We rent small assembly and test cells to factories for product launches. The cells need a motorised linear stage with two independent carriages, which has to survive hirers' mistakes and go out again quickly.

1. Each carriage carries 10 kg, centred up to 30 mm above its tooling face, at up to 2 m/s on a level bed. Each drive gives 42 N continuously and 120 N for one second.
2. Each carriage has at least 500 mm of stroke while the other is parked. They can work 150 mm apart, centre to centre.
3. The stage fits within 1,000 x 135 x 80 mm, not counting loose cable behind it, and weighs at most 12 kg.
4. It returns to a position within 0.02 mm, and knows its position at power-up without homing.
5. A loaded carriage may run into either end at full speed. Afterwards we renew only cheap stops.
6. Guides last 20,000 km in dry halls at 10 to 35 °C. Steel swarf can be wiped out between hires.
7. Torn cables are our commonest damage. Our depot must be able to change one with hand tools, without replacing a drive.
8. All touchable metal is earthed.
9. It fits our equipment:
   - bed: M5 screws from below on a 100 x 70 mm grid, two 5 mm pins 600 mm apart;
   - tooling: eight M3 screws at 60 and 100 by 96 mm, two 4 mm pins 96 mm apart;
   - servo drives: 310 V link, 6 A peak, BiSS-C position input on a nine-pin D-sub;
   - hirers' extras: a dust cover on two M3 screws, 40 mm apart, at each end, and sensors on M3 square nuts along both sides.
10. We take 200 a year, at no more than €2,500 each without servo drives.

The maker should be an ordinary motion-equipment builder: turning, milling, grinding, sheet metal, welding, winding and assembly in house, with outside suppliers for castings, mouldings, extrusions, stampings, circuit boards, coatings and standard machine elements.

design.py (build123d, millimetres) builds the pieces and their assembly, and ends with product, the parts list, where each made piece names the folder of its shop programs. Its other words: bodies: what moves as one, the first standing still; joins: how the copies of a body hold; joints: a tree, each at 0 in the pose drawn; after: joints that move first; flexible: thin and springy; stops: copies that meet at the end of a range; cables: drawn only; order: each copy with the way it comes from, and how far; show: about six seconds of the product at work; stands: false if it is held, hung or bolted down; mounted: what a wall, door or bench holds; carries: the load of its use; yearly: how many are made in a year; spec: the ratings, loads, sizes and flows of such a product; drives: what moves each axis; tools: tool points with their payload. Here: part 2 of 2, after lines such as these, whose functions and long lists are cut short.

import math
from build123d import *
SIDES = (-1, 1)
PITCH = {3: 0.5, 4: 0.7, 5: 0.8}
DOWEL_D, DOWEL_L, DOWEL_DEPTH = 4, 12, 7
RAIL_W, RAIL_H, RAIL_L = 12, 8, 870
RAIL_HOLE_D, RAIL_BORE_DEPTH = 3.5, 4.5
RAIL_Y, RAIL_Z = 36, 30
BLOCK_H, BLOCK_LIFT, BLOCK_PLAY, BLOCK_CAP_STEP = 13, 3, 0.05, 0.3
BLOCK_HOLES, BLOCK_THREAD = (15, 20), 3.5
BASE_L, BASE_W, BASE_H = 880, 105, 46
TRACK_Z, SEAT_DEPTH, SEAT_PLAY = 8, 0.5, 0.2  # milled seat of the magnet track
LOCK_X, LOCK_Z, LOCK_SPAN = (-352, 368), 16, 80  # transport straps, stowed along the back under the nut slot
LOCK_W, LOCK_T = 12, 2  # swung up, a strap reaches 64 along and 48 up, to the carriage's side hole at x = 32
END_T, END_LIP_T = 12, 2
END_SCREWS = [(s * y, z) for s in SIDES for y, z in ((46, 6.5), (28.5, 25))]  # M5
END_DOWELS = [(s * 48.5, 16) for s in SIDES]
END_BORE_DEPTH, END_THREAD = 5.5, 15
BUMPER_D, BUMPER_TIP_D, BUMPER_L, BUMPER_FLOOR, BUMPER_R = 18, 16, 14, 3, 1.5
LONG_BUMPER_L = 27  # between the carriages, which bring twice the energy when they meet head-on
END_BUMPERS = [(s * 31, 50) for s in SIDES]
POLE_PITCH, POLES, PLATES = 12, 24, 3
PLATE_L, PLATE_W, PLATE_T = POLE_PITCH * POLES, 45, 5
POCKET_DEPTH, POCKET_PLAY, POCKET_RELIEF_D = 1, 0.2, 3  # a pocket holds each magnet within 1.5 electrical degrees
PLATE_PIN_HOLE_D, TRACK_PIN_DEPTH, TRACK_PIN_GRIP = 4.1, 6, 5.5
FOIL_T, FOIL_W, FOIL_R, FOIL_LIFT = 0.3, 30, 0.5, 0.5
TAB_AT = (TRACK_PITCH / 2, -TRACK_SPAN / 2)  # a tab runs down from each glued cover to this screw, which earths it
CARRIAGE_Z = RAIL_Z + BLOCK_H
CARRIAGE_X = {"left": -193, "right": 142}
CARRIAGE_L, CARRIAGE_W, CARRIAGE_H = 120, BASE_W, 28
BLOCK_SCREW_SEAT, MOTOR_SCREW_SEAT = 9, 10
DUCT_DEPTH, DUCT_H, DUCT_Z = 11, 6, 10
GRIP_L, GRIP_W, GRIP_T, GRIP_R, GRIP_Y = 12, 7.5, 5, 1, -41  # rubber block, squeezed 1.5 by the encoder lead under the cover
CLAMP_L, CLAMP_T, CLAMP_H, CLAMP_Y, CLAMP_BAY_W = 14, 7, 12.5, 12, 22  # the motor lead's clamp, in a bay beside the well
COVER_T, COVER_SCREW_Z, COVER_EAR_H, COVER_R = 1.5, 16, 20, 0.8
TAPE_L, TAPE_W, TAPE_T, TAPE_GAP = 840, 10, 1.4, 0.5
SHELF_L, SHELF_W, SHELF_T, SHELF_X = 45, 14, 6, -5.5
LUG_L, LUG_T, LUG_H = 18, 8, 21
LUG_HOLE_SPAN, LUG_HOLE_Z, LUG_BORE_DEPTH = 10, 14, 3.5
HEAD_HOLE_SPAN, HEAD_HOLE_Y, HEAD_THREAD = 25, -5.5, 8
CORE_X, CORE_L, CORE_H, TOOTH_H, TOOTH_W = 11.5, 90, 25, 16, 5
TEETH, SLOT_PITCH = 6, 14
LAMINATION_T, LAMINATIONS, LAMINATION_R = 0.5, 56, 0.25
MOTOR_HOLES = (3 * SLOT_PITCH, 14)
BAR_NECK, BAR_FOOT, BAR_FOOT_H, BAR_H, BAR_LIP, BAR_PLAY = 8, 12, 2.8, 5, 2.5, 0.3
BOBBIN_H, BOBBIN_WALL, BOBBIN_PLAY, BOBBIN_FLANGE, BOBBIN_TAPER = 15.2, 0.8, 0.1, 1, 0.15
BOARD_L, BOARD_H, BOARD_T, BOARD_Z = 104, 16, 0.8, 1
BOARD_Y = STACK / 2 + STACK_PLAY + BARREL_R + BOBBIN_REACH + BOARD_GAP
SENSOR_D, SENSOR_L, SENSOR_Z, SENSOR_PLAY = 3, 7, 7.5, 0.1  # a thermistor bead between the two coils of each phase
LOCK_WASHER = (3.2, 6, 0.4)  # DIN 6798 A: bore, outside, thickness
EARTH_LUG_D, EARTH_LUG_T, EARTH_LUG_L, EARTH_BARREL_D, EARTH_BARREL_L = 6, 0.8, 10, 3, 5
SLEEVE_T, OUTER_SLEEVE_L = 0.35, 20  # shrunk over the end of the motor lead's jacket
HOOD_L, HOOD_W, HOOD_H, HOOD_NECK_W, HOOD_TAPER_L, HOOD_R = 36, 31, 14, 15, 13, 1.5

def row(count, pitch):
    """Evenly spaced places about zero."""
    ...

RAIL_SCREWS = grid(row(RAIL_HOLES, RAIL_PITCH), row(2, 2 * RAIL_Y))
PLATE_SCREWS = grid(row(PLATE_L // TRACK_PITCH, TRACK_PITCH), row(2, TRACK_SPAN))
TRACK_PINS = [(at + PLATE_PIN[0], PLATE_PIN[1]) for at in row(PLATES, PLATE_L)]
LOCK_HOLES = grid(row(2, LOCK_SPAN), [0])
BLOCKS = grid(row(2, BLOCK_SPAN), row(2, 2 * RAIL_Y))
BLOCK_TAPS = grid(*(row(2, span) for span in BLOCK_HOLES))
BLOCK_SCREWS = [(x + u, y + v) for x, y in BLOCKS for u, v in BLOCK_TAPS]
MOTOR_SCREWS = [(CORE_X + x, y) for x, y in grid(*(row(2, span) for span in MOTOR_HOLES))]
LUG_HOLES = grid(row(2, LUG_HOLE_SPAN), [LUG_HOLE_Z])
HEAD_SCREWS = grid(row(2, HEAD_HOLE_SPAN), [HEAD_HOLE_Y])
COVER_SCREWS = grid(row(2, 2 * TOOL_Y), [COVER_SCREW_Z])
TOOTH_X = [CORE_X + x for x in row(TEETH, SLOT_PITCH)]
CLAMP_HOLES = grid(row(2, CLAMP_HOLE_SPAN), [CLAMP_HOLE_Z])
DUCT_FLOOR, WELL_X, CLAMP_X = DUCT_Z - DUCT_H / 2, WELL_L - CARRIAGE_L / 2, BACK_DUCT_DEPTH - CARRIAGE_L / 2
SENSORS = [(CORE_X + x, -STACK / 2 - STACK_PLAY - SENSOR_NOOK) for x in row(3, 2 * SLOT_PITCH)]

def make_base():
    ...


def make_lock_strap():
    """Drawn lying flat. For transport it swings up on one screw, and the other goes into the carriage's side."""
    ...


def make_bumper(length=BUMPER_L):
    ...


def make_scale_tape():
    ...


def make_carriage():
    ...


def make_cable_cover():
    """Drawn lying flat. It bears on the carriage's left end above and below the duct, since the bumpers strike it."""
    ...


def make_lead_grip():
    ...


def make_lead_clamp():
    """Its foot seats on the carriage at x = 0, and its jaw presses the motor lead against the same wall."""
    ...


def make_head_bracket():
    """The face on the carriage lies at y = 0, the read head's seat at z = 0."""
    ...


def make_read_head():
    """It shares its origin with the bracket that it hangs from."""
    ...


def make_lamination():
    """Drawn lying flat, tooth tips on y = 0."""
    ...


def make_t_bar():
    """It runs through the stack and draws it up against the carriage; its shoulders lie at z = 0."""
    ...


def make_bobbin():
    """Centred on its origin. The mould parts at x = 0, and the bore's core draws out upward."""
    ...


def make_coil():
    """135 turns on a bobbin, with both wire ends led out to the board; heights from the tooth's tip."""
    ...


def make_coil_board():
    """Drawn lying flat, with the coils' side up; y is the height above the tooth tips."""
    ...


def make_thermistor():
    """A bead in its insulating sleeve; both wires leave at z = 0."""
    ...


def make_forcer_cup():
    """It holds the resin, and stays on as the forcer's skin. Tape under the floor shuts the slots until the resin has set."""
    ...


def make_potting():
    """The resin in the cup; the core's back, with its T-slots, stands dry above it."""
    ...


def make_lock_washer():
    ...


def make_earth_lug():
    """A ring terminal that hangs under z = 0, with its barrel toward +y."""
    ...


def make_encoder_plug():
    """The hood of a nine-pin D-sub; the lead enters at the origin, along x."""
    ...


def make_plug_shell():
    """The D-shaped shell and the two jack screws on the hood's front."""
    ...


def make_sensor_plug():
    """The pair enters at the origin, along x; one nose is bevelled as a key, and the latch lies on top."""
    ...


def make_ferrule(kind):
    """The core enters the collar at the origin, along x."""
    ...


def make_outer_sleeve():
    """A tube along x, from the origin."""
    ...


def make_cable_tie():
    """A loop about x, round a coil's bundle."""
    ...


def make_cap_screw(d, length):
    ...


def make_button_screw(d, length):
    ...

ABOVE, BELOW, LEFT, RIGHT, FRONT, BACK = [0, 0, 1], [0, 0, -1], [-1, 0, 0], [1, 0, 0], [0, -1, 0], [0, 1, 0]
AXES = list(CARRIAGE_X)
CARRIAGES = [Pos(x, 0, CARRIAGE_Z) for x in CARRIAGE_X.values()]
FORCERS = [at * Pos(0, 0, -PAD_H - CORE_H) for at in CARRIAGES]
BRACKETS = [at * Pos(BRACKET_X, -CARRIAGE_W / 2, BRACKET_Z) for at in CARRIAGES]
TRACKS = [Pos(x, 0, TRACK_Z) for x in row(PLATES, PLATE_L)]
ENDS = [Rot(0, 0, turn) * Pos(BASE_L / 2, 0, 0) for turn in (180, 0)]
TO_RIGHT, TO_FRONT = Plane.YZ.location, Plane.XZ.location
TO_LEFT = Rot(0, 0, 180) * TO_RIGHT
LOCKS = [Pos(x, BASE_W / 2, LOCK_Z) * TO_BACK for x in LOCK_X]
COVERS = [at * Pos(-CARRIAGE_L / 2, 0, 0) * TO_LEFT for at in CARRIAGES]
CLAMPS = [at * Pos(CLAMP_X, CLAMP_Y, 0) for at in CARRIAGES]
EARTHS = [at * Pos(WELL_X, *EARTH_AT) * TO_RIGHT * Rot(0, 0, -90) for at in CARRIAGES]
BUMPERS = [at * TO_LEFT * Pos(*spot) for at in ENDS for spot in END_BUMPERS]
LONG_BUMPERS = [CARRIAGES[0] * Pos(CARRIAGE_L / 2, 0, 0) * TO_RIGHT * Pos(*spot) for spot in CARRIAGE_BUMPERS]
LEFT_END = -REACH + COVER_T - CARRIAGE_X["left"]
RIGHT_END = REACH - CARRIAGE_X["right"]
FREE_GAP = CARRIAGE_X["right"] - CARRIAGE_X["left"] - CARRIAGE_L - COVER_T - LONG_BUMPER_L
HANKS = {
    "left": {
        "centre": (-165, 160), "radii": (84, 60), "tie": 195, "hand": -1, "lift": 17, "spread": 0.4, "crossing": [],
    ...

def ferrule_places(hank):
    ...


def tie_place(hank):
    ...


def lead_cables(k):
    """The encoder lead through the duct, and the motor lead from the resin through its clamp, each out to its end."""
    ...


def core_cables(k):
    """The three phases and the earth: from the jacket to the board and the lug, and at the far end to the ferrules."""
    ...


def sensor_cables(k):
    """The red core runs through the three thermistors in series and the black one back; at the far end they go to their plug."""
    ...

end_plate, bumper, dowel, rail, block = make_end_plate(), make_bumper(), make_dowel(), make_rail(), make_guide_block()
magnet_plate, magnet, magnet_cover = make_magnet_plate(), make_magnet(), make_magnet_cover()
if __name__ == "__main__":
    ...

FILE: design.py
    carriage, cable_cover, bracket, head = make_carriage(), make_cable_cover(), make_head_bracket(), make_read_head()
    lamination, t_bar, bobbin, coil = make_lamination(), make_t_bar(), make_bobbin(), make_coil()
    board, cup, potting, thermistor = make_coil_board(), make_forcer_cup(), make_potting(), make_thermistor()
    hood, shell, tie, grip = make_encoder_plug(), make_plug_shell(), make_cable_tie(), make_lead_grip()
    clamp, earth_lug, outer_sleeve, sensor_plug = make_lead_clamp(), make_earth_lug(), make_outer_sleeve(), make_sensor_plug()
    phase_ferrule, earth_ferrule = make_ferrule("phase"), make_ferrule("earth")
    m3x10, m3x12, m4x16, m5x20 = make_cap_screw(3, 10), make_cap_screw(3, 12), make_cap_screw(4, 16), make_cap_screw(5, 20)
    m3x6, m4x10, lock_washer = make_button_screw(3, 6), make_button_screw(4, 10), make_lock_washer()
    long_bumper, lock_strap = make_bumper(LONG_BUMPER_L), make_lock_strap()
    assembly = Compound(children=[
        Location() * make_base(),  # Base-1
        *[at * end_plate for at in ENDS],  # End plate
        *[at * TO_RIGHT * Pos(*spot, -DOWEL_L / 2) * dowel for at in ENDS for spot in END_DOWELS],  # Dowel
        *[at * TO_RIGHT * Pos(*spot, END_T - END_BORE_DEPTH) * m5x20 for at in ENDS for spot in END_SCREWS],  # End screw
        *[at * bumper for at in BUMPERS],  # Bumper
        *[at * long_bumper for at in LONG_BUMPERS],  # Long bumper
        *[at * Pos(0, 0, BUMPER_FLOOR) * m4x10 for at in BUMPERS + LONG_BUMPERS],  # Bumper screw
        *[at * lock_strap for at in LOCKS],  # Lock strap
        *[at * Pos(*spot, LOCK_T) * m4x10 for at in LOCKS for spot in LOCK_HOLES],  # Lock screw
        *[Pos(0, s * RAIL_Y, RAIL_Z) * rail for s in SIDES],  # Rail
        *[Pos(*spot, RAIL_Z + RAIL_H - RAIL_BORE_DEPTH) * m3x10 for spot in RAIL_SCREWS],  # Rail screw
        *[Pos(*spot, TRACK_Z - TRACK_PIN_GRIP) * dowel for spot in TRACK_PINS],  # Track dowel
        *[at * magnet_plate for at in TRACKS],  # Magnet plate
        *[at * Pos(x, 0, PLATE_T - POCKET_DEPTH) * magnet for at in TRACKS for x in row(POLES, POLE_PITCH)],  # Magnet
        *[at * Pos(0, 0, PLATE_T) * magnet_cover for at in TRACKS],  # Magnet cover
        *[at * Pos(*spot, PLATE_T + FOIL_T * (spot == TAB_AT)) * m3x12 for at in TRACKS for spot in PLATE_SCREWS],  # Track screw
        Pos(0, -BASE_W / 2, BASE_H - TAPE_W / 2) * TO_FRONT * make_scale_tape(),  # Scale tape-1
        *[at * carriage for at in CARRIAGES],  # Carriage
        *[at * Pos(*spot, -BLOCK_H) * block for at in CARRIAGES for spot in BLOCKS],  # Guide block
        *[at * Pos(*spot, BLOCK_SCREW_SEAT) * m3x12 for at in CARRIAGES for spot in BLOCK_SCREWS],  # Block screw
        *[at * cable_cover for at in COVERS],  # Cable cover
        *[at * Pos(DUCT_DEPTH - (CARRIAGE_L + GRIP_W) / 2, GRIP_Y, DUCT_FLOOR) * grip for at in CARRIAGES],  # Lead grip
        *[at * clamp for at in CLAMPS],  # Lead clamp
        *[at * TO_LEFT * Pos(*spot, CLAMP_T) * m3x12 for at in CLAMPS for spot in CLAMP_HOLES],  # Clamp screw
        *[at * Pos(*spot, COVER_T) * m3x6 for at in COVERS for spot in COVER_SCREWS],  # Cover screw
        *[at * bracket for at in BRACKETS],  # Head bracket
        *[at * TO_FRONT * Pos(*spot, LUG_T - LUG_BORE_DEPTH) * m3x10 for at in BRACKETS for spot in LUG_HOLES],  # Bracket screw
        *[at * head for at in BRACKETS],  # Read head
        *[at * Pos(*spot, SHELF_T) * m3x12 for at in BRACKETS for spot in HEAD_SCREWS],  # Head screw
        *[at * Pos(CORE_X, y + LAMINATION_T / 2, 0) * TO_FRONT * lamination for at in FORCERS for y in row(LAMINATIONS, LAMINATION_T)],  # Lamination
        *[at * Pos(CORE_X + x, 0, CORE_H - BAR_LIP) * t_bar for at in FORCERS for x in row(2, MOTOR_HOLES[0])],  # T bar
        *[at * Pos(*spot, MOTOR_SCREW_SEAT) * m4x16 for at in CARRIAGES for spot in MOTOR_SCREWS],  # Motor screw
        *[at * Pos(x, 0, TOOTH_H - BOBBIN_H / 2) * bobbin for at in FORCERS for x in TOOTH_X],  # Bobbin
        *[at * Pos(x, 0, 0) * coil for at in FORCERS for x in TOOTH_X],  # Coil
        *[at * Pos(0, BOARD_Y + BOARD_T, 0) * TO_FRONT * board for at in FORCERS],  # Coil board
        *[at * Pos(*spot, SENSOR_Z) * thermistor for at in FORCERS for spot in SENSORS],  # Thermistor
        *[at * cup for at in FORCERS],  # Forcer cup
        *[at * potting for at in FORCERS],  # Potting
        *[at * earth_lug for at in EARTHS],  # Earth lug
        *[at * Pos(0, 0, -EARTH_LUG_T) * lock_washer for at in EARTHS],  # Lock washer
        *[at * Pos(0, 0, -EARTH_LUG_T - LOCK_WASHER[2]) * Rot(180, 0, 0) * m3x6 for at in EARTHS],  # Earth screw
        *[hank["encoder"][2] * hood for hank in HANKS.values()],  # Encoder plug
        *[hank["encoder"][2] * Pos(HOOD_L, 0, 0) * shell for hank in HANKS.values()],  # Plug shell
        *[at * phase_ferrule for hank in HANKS.values() for at in ferrule_places(hank)[:3]],  # Phase ferrule
        *[ferrule_places(hank)[3] * earth_ferrule for hank in HANKS.values()],  # Earth ferrule
        *[hank["sensor"][1] * sensor_plug for hank in HANKS.values()],  # Sensor plug
        *[hank["motor"][2] * Pos(-OUTER_SLEEVE_L, 0, 0) * outer_sleeve for hank in HANKS.values()],  # Outer sleeve
        *[tie_place(hank) * tie for hank in HANKS.values()],  # Cable tie
    ])

LEAD_ENDS = {"Encoder plug": 1, "Plug shell": 1, "Sensor plug": 1, "Phase ferrule": 3, "Earth ferrule": 1, "Outer sleeve": 1, "Cable tie": 1}
SLIDE = {
    "Carriage": 1, "Guide block": len(BLOCKS), "Block screw": len(BLOCK_SCREWS), "Cable cover": 1, "Cover screw": 2,
    "Head bracket": 1, "Bracket screw": 2, "Read head": 1, "Head screw": 2, "Lamination": LAMINATIONS, "T bar": 2,
    "Motor screw": len(MOTOR_SCREWS), "Bobbin": TEETH, "Coil": TEETH, "Coil board": 1, "Thermistor": len(SENSORS), "Forcer cup": 1,
    "Potting": 1, "Earth lug": 1, "Earth screw": 1, "Lock washer": 1, "Lead grip": 1, "Lead clamp": 1, "Clamp screw": 2,
}
MOVING = SLIDE | LEAD_ENDS


def copies(piece, count, k=0):
    """The k-th set of so many copies of a piece."""
    return [f"{piece}-{k * count + n + 1}" for n in range(count)]


def own(piece, k):
    """The copies of a piece on carriage k."""
    return copies(piece, MOVING[piece], k)


def put(names, way, travel=40):
    return {"put": names, "from": way, "travel": travel}


def track_joins(k):
    plate, cover = f"Magnet plate-{k + 1}", f"Magnet cover-{k + 1}"
    glued = [[magnet, other, "glue"] for magnet in copies("Magnet", POLES, k) for other in (plate, cover)]
    return [*glued, [f"Track dowel-{k + 1}", "Base-1", "press"]]


def forcer_joins(k):
    stack, n = own("Lamination", k), k + 1
    return [
        *[[a, b, "glue"] for a, b in zip(stack, stack[1:])],
        *[[coil, bobbin, "linked"] for coil, bobbin in zip(own("Coil", k), own("Bobbin", k))],
        *[[coil, f"Coil board-{n}", "solder"] for coil in own("Coil", k)],
        # The resin also bonds to the coils and the edge of every lamination
        *[[part, f"Potting-{n}", "glue"]
          for part in (stack[0], stack[-1], f"Coil board-{n}", f"Forcer cup-{n}", *own("Bobbin", k), *own("Thermistor", k))],
    ]


def track_steps(k):
    """The magnets come with their north faces marked, and a Hall probe checks each plate before its cover goes on.
    A plate is laid while both slides stand at the other end, so a core only ever meets magnets on tightened guides."""
    parked = (LEFT_END, LEFT_END - FREE_GAP) if k == PLATES - 1 else (RIGHT_END + FREE_GAP, RIGHT_END)
    aside = {"aside": {name: [by, 0, 0] for n, by in enumerate(parked) for piece in SLIDE for name in own(piece, n)}}
    return [
        {"group": f"track {k + 1}", "steps": [
            {"put": [f"Magnet plate-{k + 1}"]}, put(copies("Magnet", POLES, k), ABOVE), put([f"Magnet cover-{k + 1}"], ABOVE)]},
        put([f"@track {k + 1}"], ABOVE, 70) | aside,
        put(copies("Track screw", len(PLATE_SCREWS), k), ABOVE, 70) | aside,
    ]


def carriage_steps(k):
    """Each block is pushed singly from its keeper onto the rail; the slide is lowered onto the four before any magnet is laid."""
    side, stack = AXES[k], own("Lamination", k)
    forcer = [{"put": stack[:1]}, *[put([sheet], BACK) for sheet in stack[1:]]]
    for coil, bobbin in zip(own("Coil", k), own("Bobbin", k)):
        forcer += [{"group": f"wound {bobbin}", "steps": [{"put": [bobbin]}, {"put": [coil], "in_place": "wound"}]}, put([f"@wound {bobbin}"], BELOW)]
    # The lead is soldered to the board and the thermistors before the cup goes on; the T bars go in when the resin has set
    forcer += [
        put(own("Coil board", k), BACK), put(own("Thermistor", k), FRONT), put(own("Forcer cup", k), BELOW),
        {"put": own("Potting", k), "in_place": "poured"}, put(own("T bar", k), BACK),
    ]
    return [
        put(own("Guide block", k), (LEFT, RIGHT)[k], RAIL_L / 2),
        {"group": f"{side} slide", "steps": [
            {"put": own("Carriage", k)},
            {"group": f"{side} forcer", "steps": forcer}, put([f"@{side} forcer"], BELOW), put(own("Motor screw", k), ABOVE),
            *[put(own(piece, k), LEFT) for piece in ("Lead clamp", "Clamp screw", "Earth lug", "Lock washer", "Earth screw", "Lead grip")]]},
        put([f"@{side} slide"], ABOVE, 60),
        put(own("Block screw", k), ABOVE),
        {"group": f"{side} encoder", "steps": [{"put": own("Read head", k)}, put(own("Head bracket", k), ABOVE), put(own("Head screw", k), ABOVE)]},
        put([f"@{side} encoder"], FRONT),
        put(own("Bracket screw", k), FRONT),
        put(own("Cable cover", k), LEFT),
        put(own("Cover screw", k), LEFT),
    ]


def end_steps(k):
    return [put(names, (LEFT, RIGHT)[k]) for names in (copies("Dowel", 2, k), [f"End plate-{k + 1}"], copies("End screw", len(END_SCREWS), k))]


def bumper_steps():
    """The pairs on the left end plate, the right end plate and the left carriage."""
    pairs = [(copies("Bumper", 2), RIGHT), (copies("Bumper", 2, 1), LEFT), (copies("Long bumper", 2), RIGHT)]
    return [put(names, way) for k, (pair, way) in enumerate(pairs) for names in (pair, copies("Bumper screw", 2, k))]


def lead_steps(k):
    # The D-sub is soldered and clamped to its lead, the sleeve shrunk on, and the ferrules and the sensor plug's contacts crimped
    return [
        put(own("Outer sleeve", k) + own("Sensor plug", k) + own("Phase ferrule", k) + own("Earth ferrule", k), ABOVE, 80),
        put(own("Encoder plug", k) + own("Plug shell", k), ABOVE, 80),
        {"put": own("Cable tie", k), "in_place": "tied"},
    ]


def tapped(spots, top, depth):
    return [{"male": False, "d": 3, "pitch": PITCH[3], "from": [x, y, top], "to": [x, y, top - depth]} for x, y in spots]


GUIDE = "linear guide MGN12, rail 870 with four MGN12C ball blocks"
D_SUB = "D-sub plug, 9 pins, with hood"
ANODISED = "aluminium"

# The motor gives 25 N/A, and 135 N at 5.4 A: rated at 1.8 A it speeds up carriage and payload at 3.7 m/s2, at the peak at 10.7.
# Six coils of 1.09 ohm lose 21 W at 1.8 A, 27 W when hot. A bare carriage at rest sheds 0.55 W/K: in air of 25 C it reaches 75 C,
# and the winding 94 C. The thermistors trip the drive at 100 C, before the blocks pass their 80 C; the peak lasts one second at most.
PAYLOAD_KG, RATED_N, PEAK_N, SPEED = 10, 42, 120, 2000
PULL_N = 360  # of the magnets on each core
OVERRUN_N = 7500  # on a pair of bumpers that stops the rated load from the rated speed

product = {
    "name": "Linear motor stage with two carriages",
    "yearly": 200,
    "pieces": {
        "Base": {"folder": "base", "material": "aluminium 6063-T6", "finish": ANODISED},
        "End plate": {"folder": "end_plate", "material": "aluminium 6061-T6", "finish": ANODISED},
        "Carriage": {"folder": "carriage", "material": "aluminium 6061-T6", "finish": ANODISED},
        "Cable cover": {"folder": "cable_cover", "material": "aluminium 7075-T6", "finish": ANODISED},
        "Lead grip": {"folder": "lead_grip", "material": "rubber NBR", "finish": "black rubber"},
        "Lead clamp": {"folder": "lead_clamp", "material": "aluminium 6061-T6", "finish": ANODISED},
        "Head bracket": {"folder": "head_bracket", "material": "aluminium 6061-T6", "finish": ANODISED},
        "Magnet plate": {"folder": "magnet_plate", "material": "mild steel S235", "finish": "nickel"},
        "Magnet cover": {"folder": "magnet_cover", "material": "stainless steel 304", "finish": "stainless steel"},
        "Lock strap": {"folder": "lock_strap", "material": "stainless steel 304", "finish": "stainless steel"},
        # The strip comes with bonding varnish on both faces, which insulates the sheets and bonds the stack
        "Lamination": {"folder": "lamination", "material": "electrical steel M400-50A", "finish": "steel"},
        "T bar": {"folder": "t_bar", "material": "steel C45", "finish": "steel"},
        "Bobbin": {"folder": "bobbin", "material": "PBT-GF30 V0", "finish": "white plastic"},
        "Forcer cup": {"folder": "forcer_cup", "material": "PA6-GF30 V0", "finish": "black plastic"},
        "Coil board": {"folder": "coil_board", "material": "FR4", "finish": "green plastic"},
        # Only the wire is bought: the maker winds it on the bobbin and tapes it
        "Coil": {"bought": "enamelled copper wire 0.475, grade 2, motor winding of 135 turns", "material": "copper", "finish": "copper", "grams": 19},
        "Potting": {"bought": "epoxy potting resin, thermally conductive", "material": "epoxy", "finish": "black plastic", "grams": 50},
        "Magnet": {"bought": "NdFeB block magnet N42SH 28 x 10 x 4", "material": "NdFeB", "finish": "nickel", "grams": 8.4},
        "Rail": {"bought": GUIDE, "material": "steel", "finish": "steel", "grams": 565},
        "Guide block": {"bought": GUIDE, "material": "steel", "finish": "steel", "grams": 34, "threads": tapped(BLOCK_TAPS, BLOCK_H, BLOCK_THREAD)},
        "Scale tape": {"bought": "absolute-coded magnetic scale tape 10 x 1.4, self-adhesive", "finish": "#404648 plastic", "grams": 50},
        "Read head": {"bought": "absolute magnetic linear encoder read head, 1 um, 5 V BiSS-C", "material": "aluminium", "finish": ANODISED,
                      "grams": 20, "threads": tapped(HEAD_SCREWS, 0, HEAD_THREAD)},
        "Bumper": {"bought": "conical polyurethane buffer 18 x 14, 95 Shore A, with moulded-in steel bush", "material": "TPU",
                   "finish": "black rubber", "grams": 4},
        "Long bumper": {"bought": "conical polyurethane buffer 18 x 27, 95 Shore A, with moulded-in steel bush", "material": "TPU",
                        "finish": "black rubber", "grams": 7},
        "Thermistor": {"bought": "PTC thermistor bead DIN 44082, 100 C, sleeved for reinforced insulation", "finish": "red plastic", "grams": 0.2},
        "Sensor plug": {"bought": "two-pole keyed connector plug, Mini-Fit Jr. 5557-02R", "material": "PA6", "finish": "white plastic", "grams": 1},
        "Earth lug": {"bought": "ring terminal M3, 0.5 mm2", "material": "copper", "finish": "tin", "grams": 0.5},
        "Encoder plug": {"bought": D_SUB, "material": "ABS", "finish": "black plastic", "grams": 14},
        "Plug shell": {"bought": D_SUB, "material": "steel", "finish": "nickel", "grams": 2.5},
        # Each core's bared end is folded back to fill its crimp: twofold in a red ferrule, fourfold in the blue terminal
        "Phase ferrule": {"bought": "insulated wire ferrule 1 mm2, red", "finish": "red plastic", "grams": 0.2},
        "Earth ferrule": {"bought": "insulated pin terminal 1.5 to 2.5 mm2, blue", "finish": "blue plastic", "grams": 0.6},
        "Outer sleeve": {"bought": "heat-shrink sleeve 6.4/3.2, polyolefin", "finish": "black plastic", "grams": 0.2},
        "Cable tie": {"bought": "cable tie 2.5 x 150", "material": "PA6", "finish": "white plastic", "grams": 0.4, "flexible": True},
        "Lock washer": {"bought": "toothed lock washer DIN 6798 A 3.2", "material": "steel", "finish": "stainless steel"},
        "Dowel": {"bought": "ISO2338 4x12"},
        "Track dowel": {"bought": "ISO2338 4x12"},  # m6 in H7
        # All screws but the earth and lock screws go in with medium-strength threadlocker
        "End screw": {"bought": "ISO4762 M5x20", "material": "alloy steel, class 12.9", "finish": "blackened steel"},
        "Motor screw": {"bought": "ISO4762 M4x16", "finish": "stainless steel"},
        "Bumper screw": {"bought": "ISO7380 M4x10", "finish": "stainless steel"},
        "Lock screw": {"bought": "ISO7380 M4x10", "finish": "stainless steel"},
        "Rail screw": {"bought": "ISO4762 M3x10", "finish": "blackened steel"},
        "Bracket screw": {"bought": "ISO4762 M3x10", "finish": "stainless steel"},
        "Track screw": {"bought": "ISO4762 M3x12", "finish": "stainless steel"},
        "Block screw": {"bought": "ISO4762 M3x12", "finish": "stainless steel"},
        "Head screw": {"bought": "ISO4762 M3x12", "finish": "stainless steel"},
        "Clamp screw": {"bought": "ISO4762 M3x12", "finish": "stainless steel"},
        "Cover screw": {"bought": "ISO7380 M3x6", "finish": "stainless steel"},
        "Earth screw": {"bought": "ISO7380 M3x6", "finish": "stainless steel"},
    },
    "bodies": {
        "base": ["Base-1"],
        "left carriage": [name for piece in MOVING for name in own(piece, 0)] + copies("Long bumper", 2) + copies("Bumper screw", 2, 2),
        "right carriage": [name for piece in MOVING for name in own(piece, 1)],
    },
    "joins": [
        ["Scale tape-1", "Base-1", "glue"],
        *[[grip, carriage, "glue"] for grip, carriage in zip(copies("Lead grip", 2), copies("Carriage", 2))],
        *[join for k in range(PLATES) for join in track_joins(k)],
        *forcer_joins(0), *forcer_joins(1),
    ],
    # Each carriage has its whole stroke while the other stands at its own end
    "joints": [
        {"name": "left", "type": "slide", "on": "base", "moves": "left carriage", "at": [CARRIAGE_X["left"], 0, CARRIAGE_Z], "axis": RIGHT,
         "range": [LEFT_END, RIGHT_END + FREE_GAP], "after": {"right": RIGHT_END}},
        {"name": "right", "type": "slide", "on": "base", "moves": "right carriage", "at": [CARRIAGE_X["right"], 0, CARRIAGE_Z], "axis": RIGHT,
         "range": [LEFT_END - FREE_GAP, RIGHT_END], "after": {"left": LEFT_END}},
    ],
    # A loaded carriage at 2 m/s brings 22.6 J. Squeezed to half its length (23 MPa, 5 J a cm3) a pair of bumpers takes 25 J, with its
    # screw heads still 1.8 clear. The 7.5 kN put 7 kN on each upper end screw (proof load 13.8) and 280 MPa in the cable cover (yield 480).
    # The pair between the carriages, 27 long, takes 48 J; two loaded ones that meet at full speed bring 45 J.
    # Bumpers are renewed after such an overrun.
    "stops": [
        {"joint": "left", "at": LEFT_END, "between": ["Cable cover-1", "Bumper-1"]},
        {"joint": "left", "at": RIGHT_END + FREE_GAP, "between": ["Long bumper-1", "Cable cover-2"]},
        {"joint": "right", "at": LEFT_END - FREE_GAP, "between": ["Cable cover-2", "Long bumper-1"]},
        {"joint": "right", "at": RIGHT_END, "between": ["Carriage-2", "Bumper-3"]},
    ],
    "drives": [
        {"joint": "left", "by": ["Magnet-21", "Coil-3"], "rated": RATED_N, "peak": PEAK_N, "speed": SPEED, "brake": False},
        {"joint": "right", "by": ["Magnet-49", "Coil-9"], "rated": RATED_N, "peak": PEAK_N, "speed": SPEED, "brake": False},
    ],
    "tools": [{"on": f"Carriage-{k + 1}", "at": [x, 0, CARRIAGE_Z + CARRIAGE_H], "payload_kg": PAYLOAD_KG} for k, x in enumerate(CARRIAGE_X.values())],
    # Each axis has its own servo drive in the user's cabinet, behind a fuse. The stop button there brakes both at peak force
    #   (0.19 m from full speed and load) and then cuts them (SS1); on a trip or power loss each drive's brake relay shorts the phases.
    # Motor rail: the drive's 310 V link, three phases, 1.8 A rated and 5.4 A peak. It runs from the ferrules through the
    #   black lead (4 x 0.5 + 2 x 0.14 mm2) and the coil board to six coils in star; the fourth core earths the carriage.
    #   The lead is potted into the forcer, and is renewed with it.
    # Thermistor loop: 2.5 V, 2 mA from the drive's motor temperature input. It runs from the white plug through the black lead's
    #   red and black pair to three PTC beads in series, one on each phase; a hot winding or a broken wire trips the drive.
    # Encoder rail: 5 V, 0.2 A from the drive's encoder input. It runs with the clock and data pairs from the D-sub through
    #   the orange lead to the read head. The position is absolute and checked by CRC: the travel limits and the least distance
    #   between the carriages hold from power-up without homing, and a bad reading or a following error trips the drive.
    # The faces that join end plates, cable covers and head brackets to base and carriage, and read heads to their brackets, are bare.
    # The motor pad, the earth lug's seat and all threads are masked from the anodising, so the core is earthed with the carriage,
    #   and the base through its mounting screws.
    # There is no holding brake, Hall sensor or limit switch: the stage lies level, behind the guard of the machine that it is built into,
    #   and straps lock the carriages for transport.
    # The fan that 42 N continuous needs, and the motor lead's plug on the carriage, are still to be added.
    "cables": [found for k in range(len(AXES)) for found in lead_cables(k) + core_cables(k) + sensor_cables(k)],
    "order": [
        {"put": ["Base-1"]},
        put(copies("Track dowel", PLATES), ABOVE, 60),
        put(copies("Rail", 2), ABOVE),
        put(copies("Rail screw", len(RAIL_SCREWS)), ABOVE),
        put(["Scale tape-1"], FRONT),
        put(copies("Lock strap", len(LOCK_X)), BACK),
        put(copies("Lock screw", len(LOCK_X) * len(LOCK_HOLES)), BACK),
        *carriage_steps(0), *carriage_steps(1),
        *end_steps(0), *end_steps(1),
        *[step for k in range(PLATES) for step in track_steps(k)],
        *bumper_steps(),
        *lead_steps(0), *lead_steps(1),
    ],
    "show": [
        {"move": {"left": -165, "right": 215}, "seconds": 1.2},
        {"move": {"right": -160}, "seconds": 1.4},
        {"move": {"left": 210, "right": 215}, "seconds": 1.6},
        {"move": {"left": -60}, "seconds": 1},
        {"move": {"left": 0, "right": 0}, "seconds": 1},
    ],
    "carries": [{"on": [name], "newtons": 10 * PAYLOAD_KG} for name in copies("Carriage", 2)],
    "stands": False,
    "mounted": ["Base-1"],
    "spec": {"grams": 9500, "size": [BASE_L + 2 * END_T, None, CARRIAGE_Z + CARRIAGE_H],
             "loads": [*[{"on": bar, "newtons": PULL_N / 2, "way": BELOW} for bar in copies("T bar", 4)],
                       *[{"on": f"End plate-{k + 1}", "newtons": OVERRUN_N, "way": [s, 0, 0], "at": [s * BASE_L / 2, 0, END_BUMPERS[0][1]]}
                         for k, s in enumerate(SIDES)],
                       *[{"joint": axis, "newtons": PEAK_N} for axis in AXES]]},
}
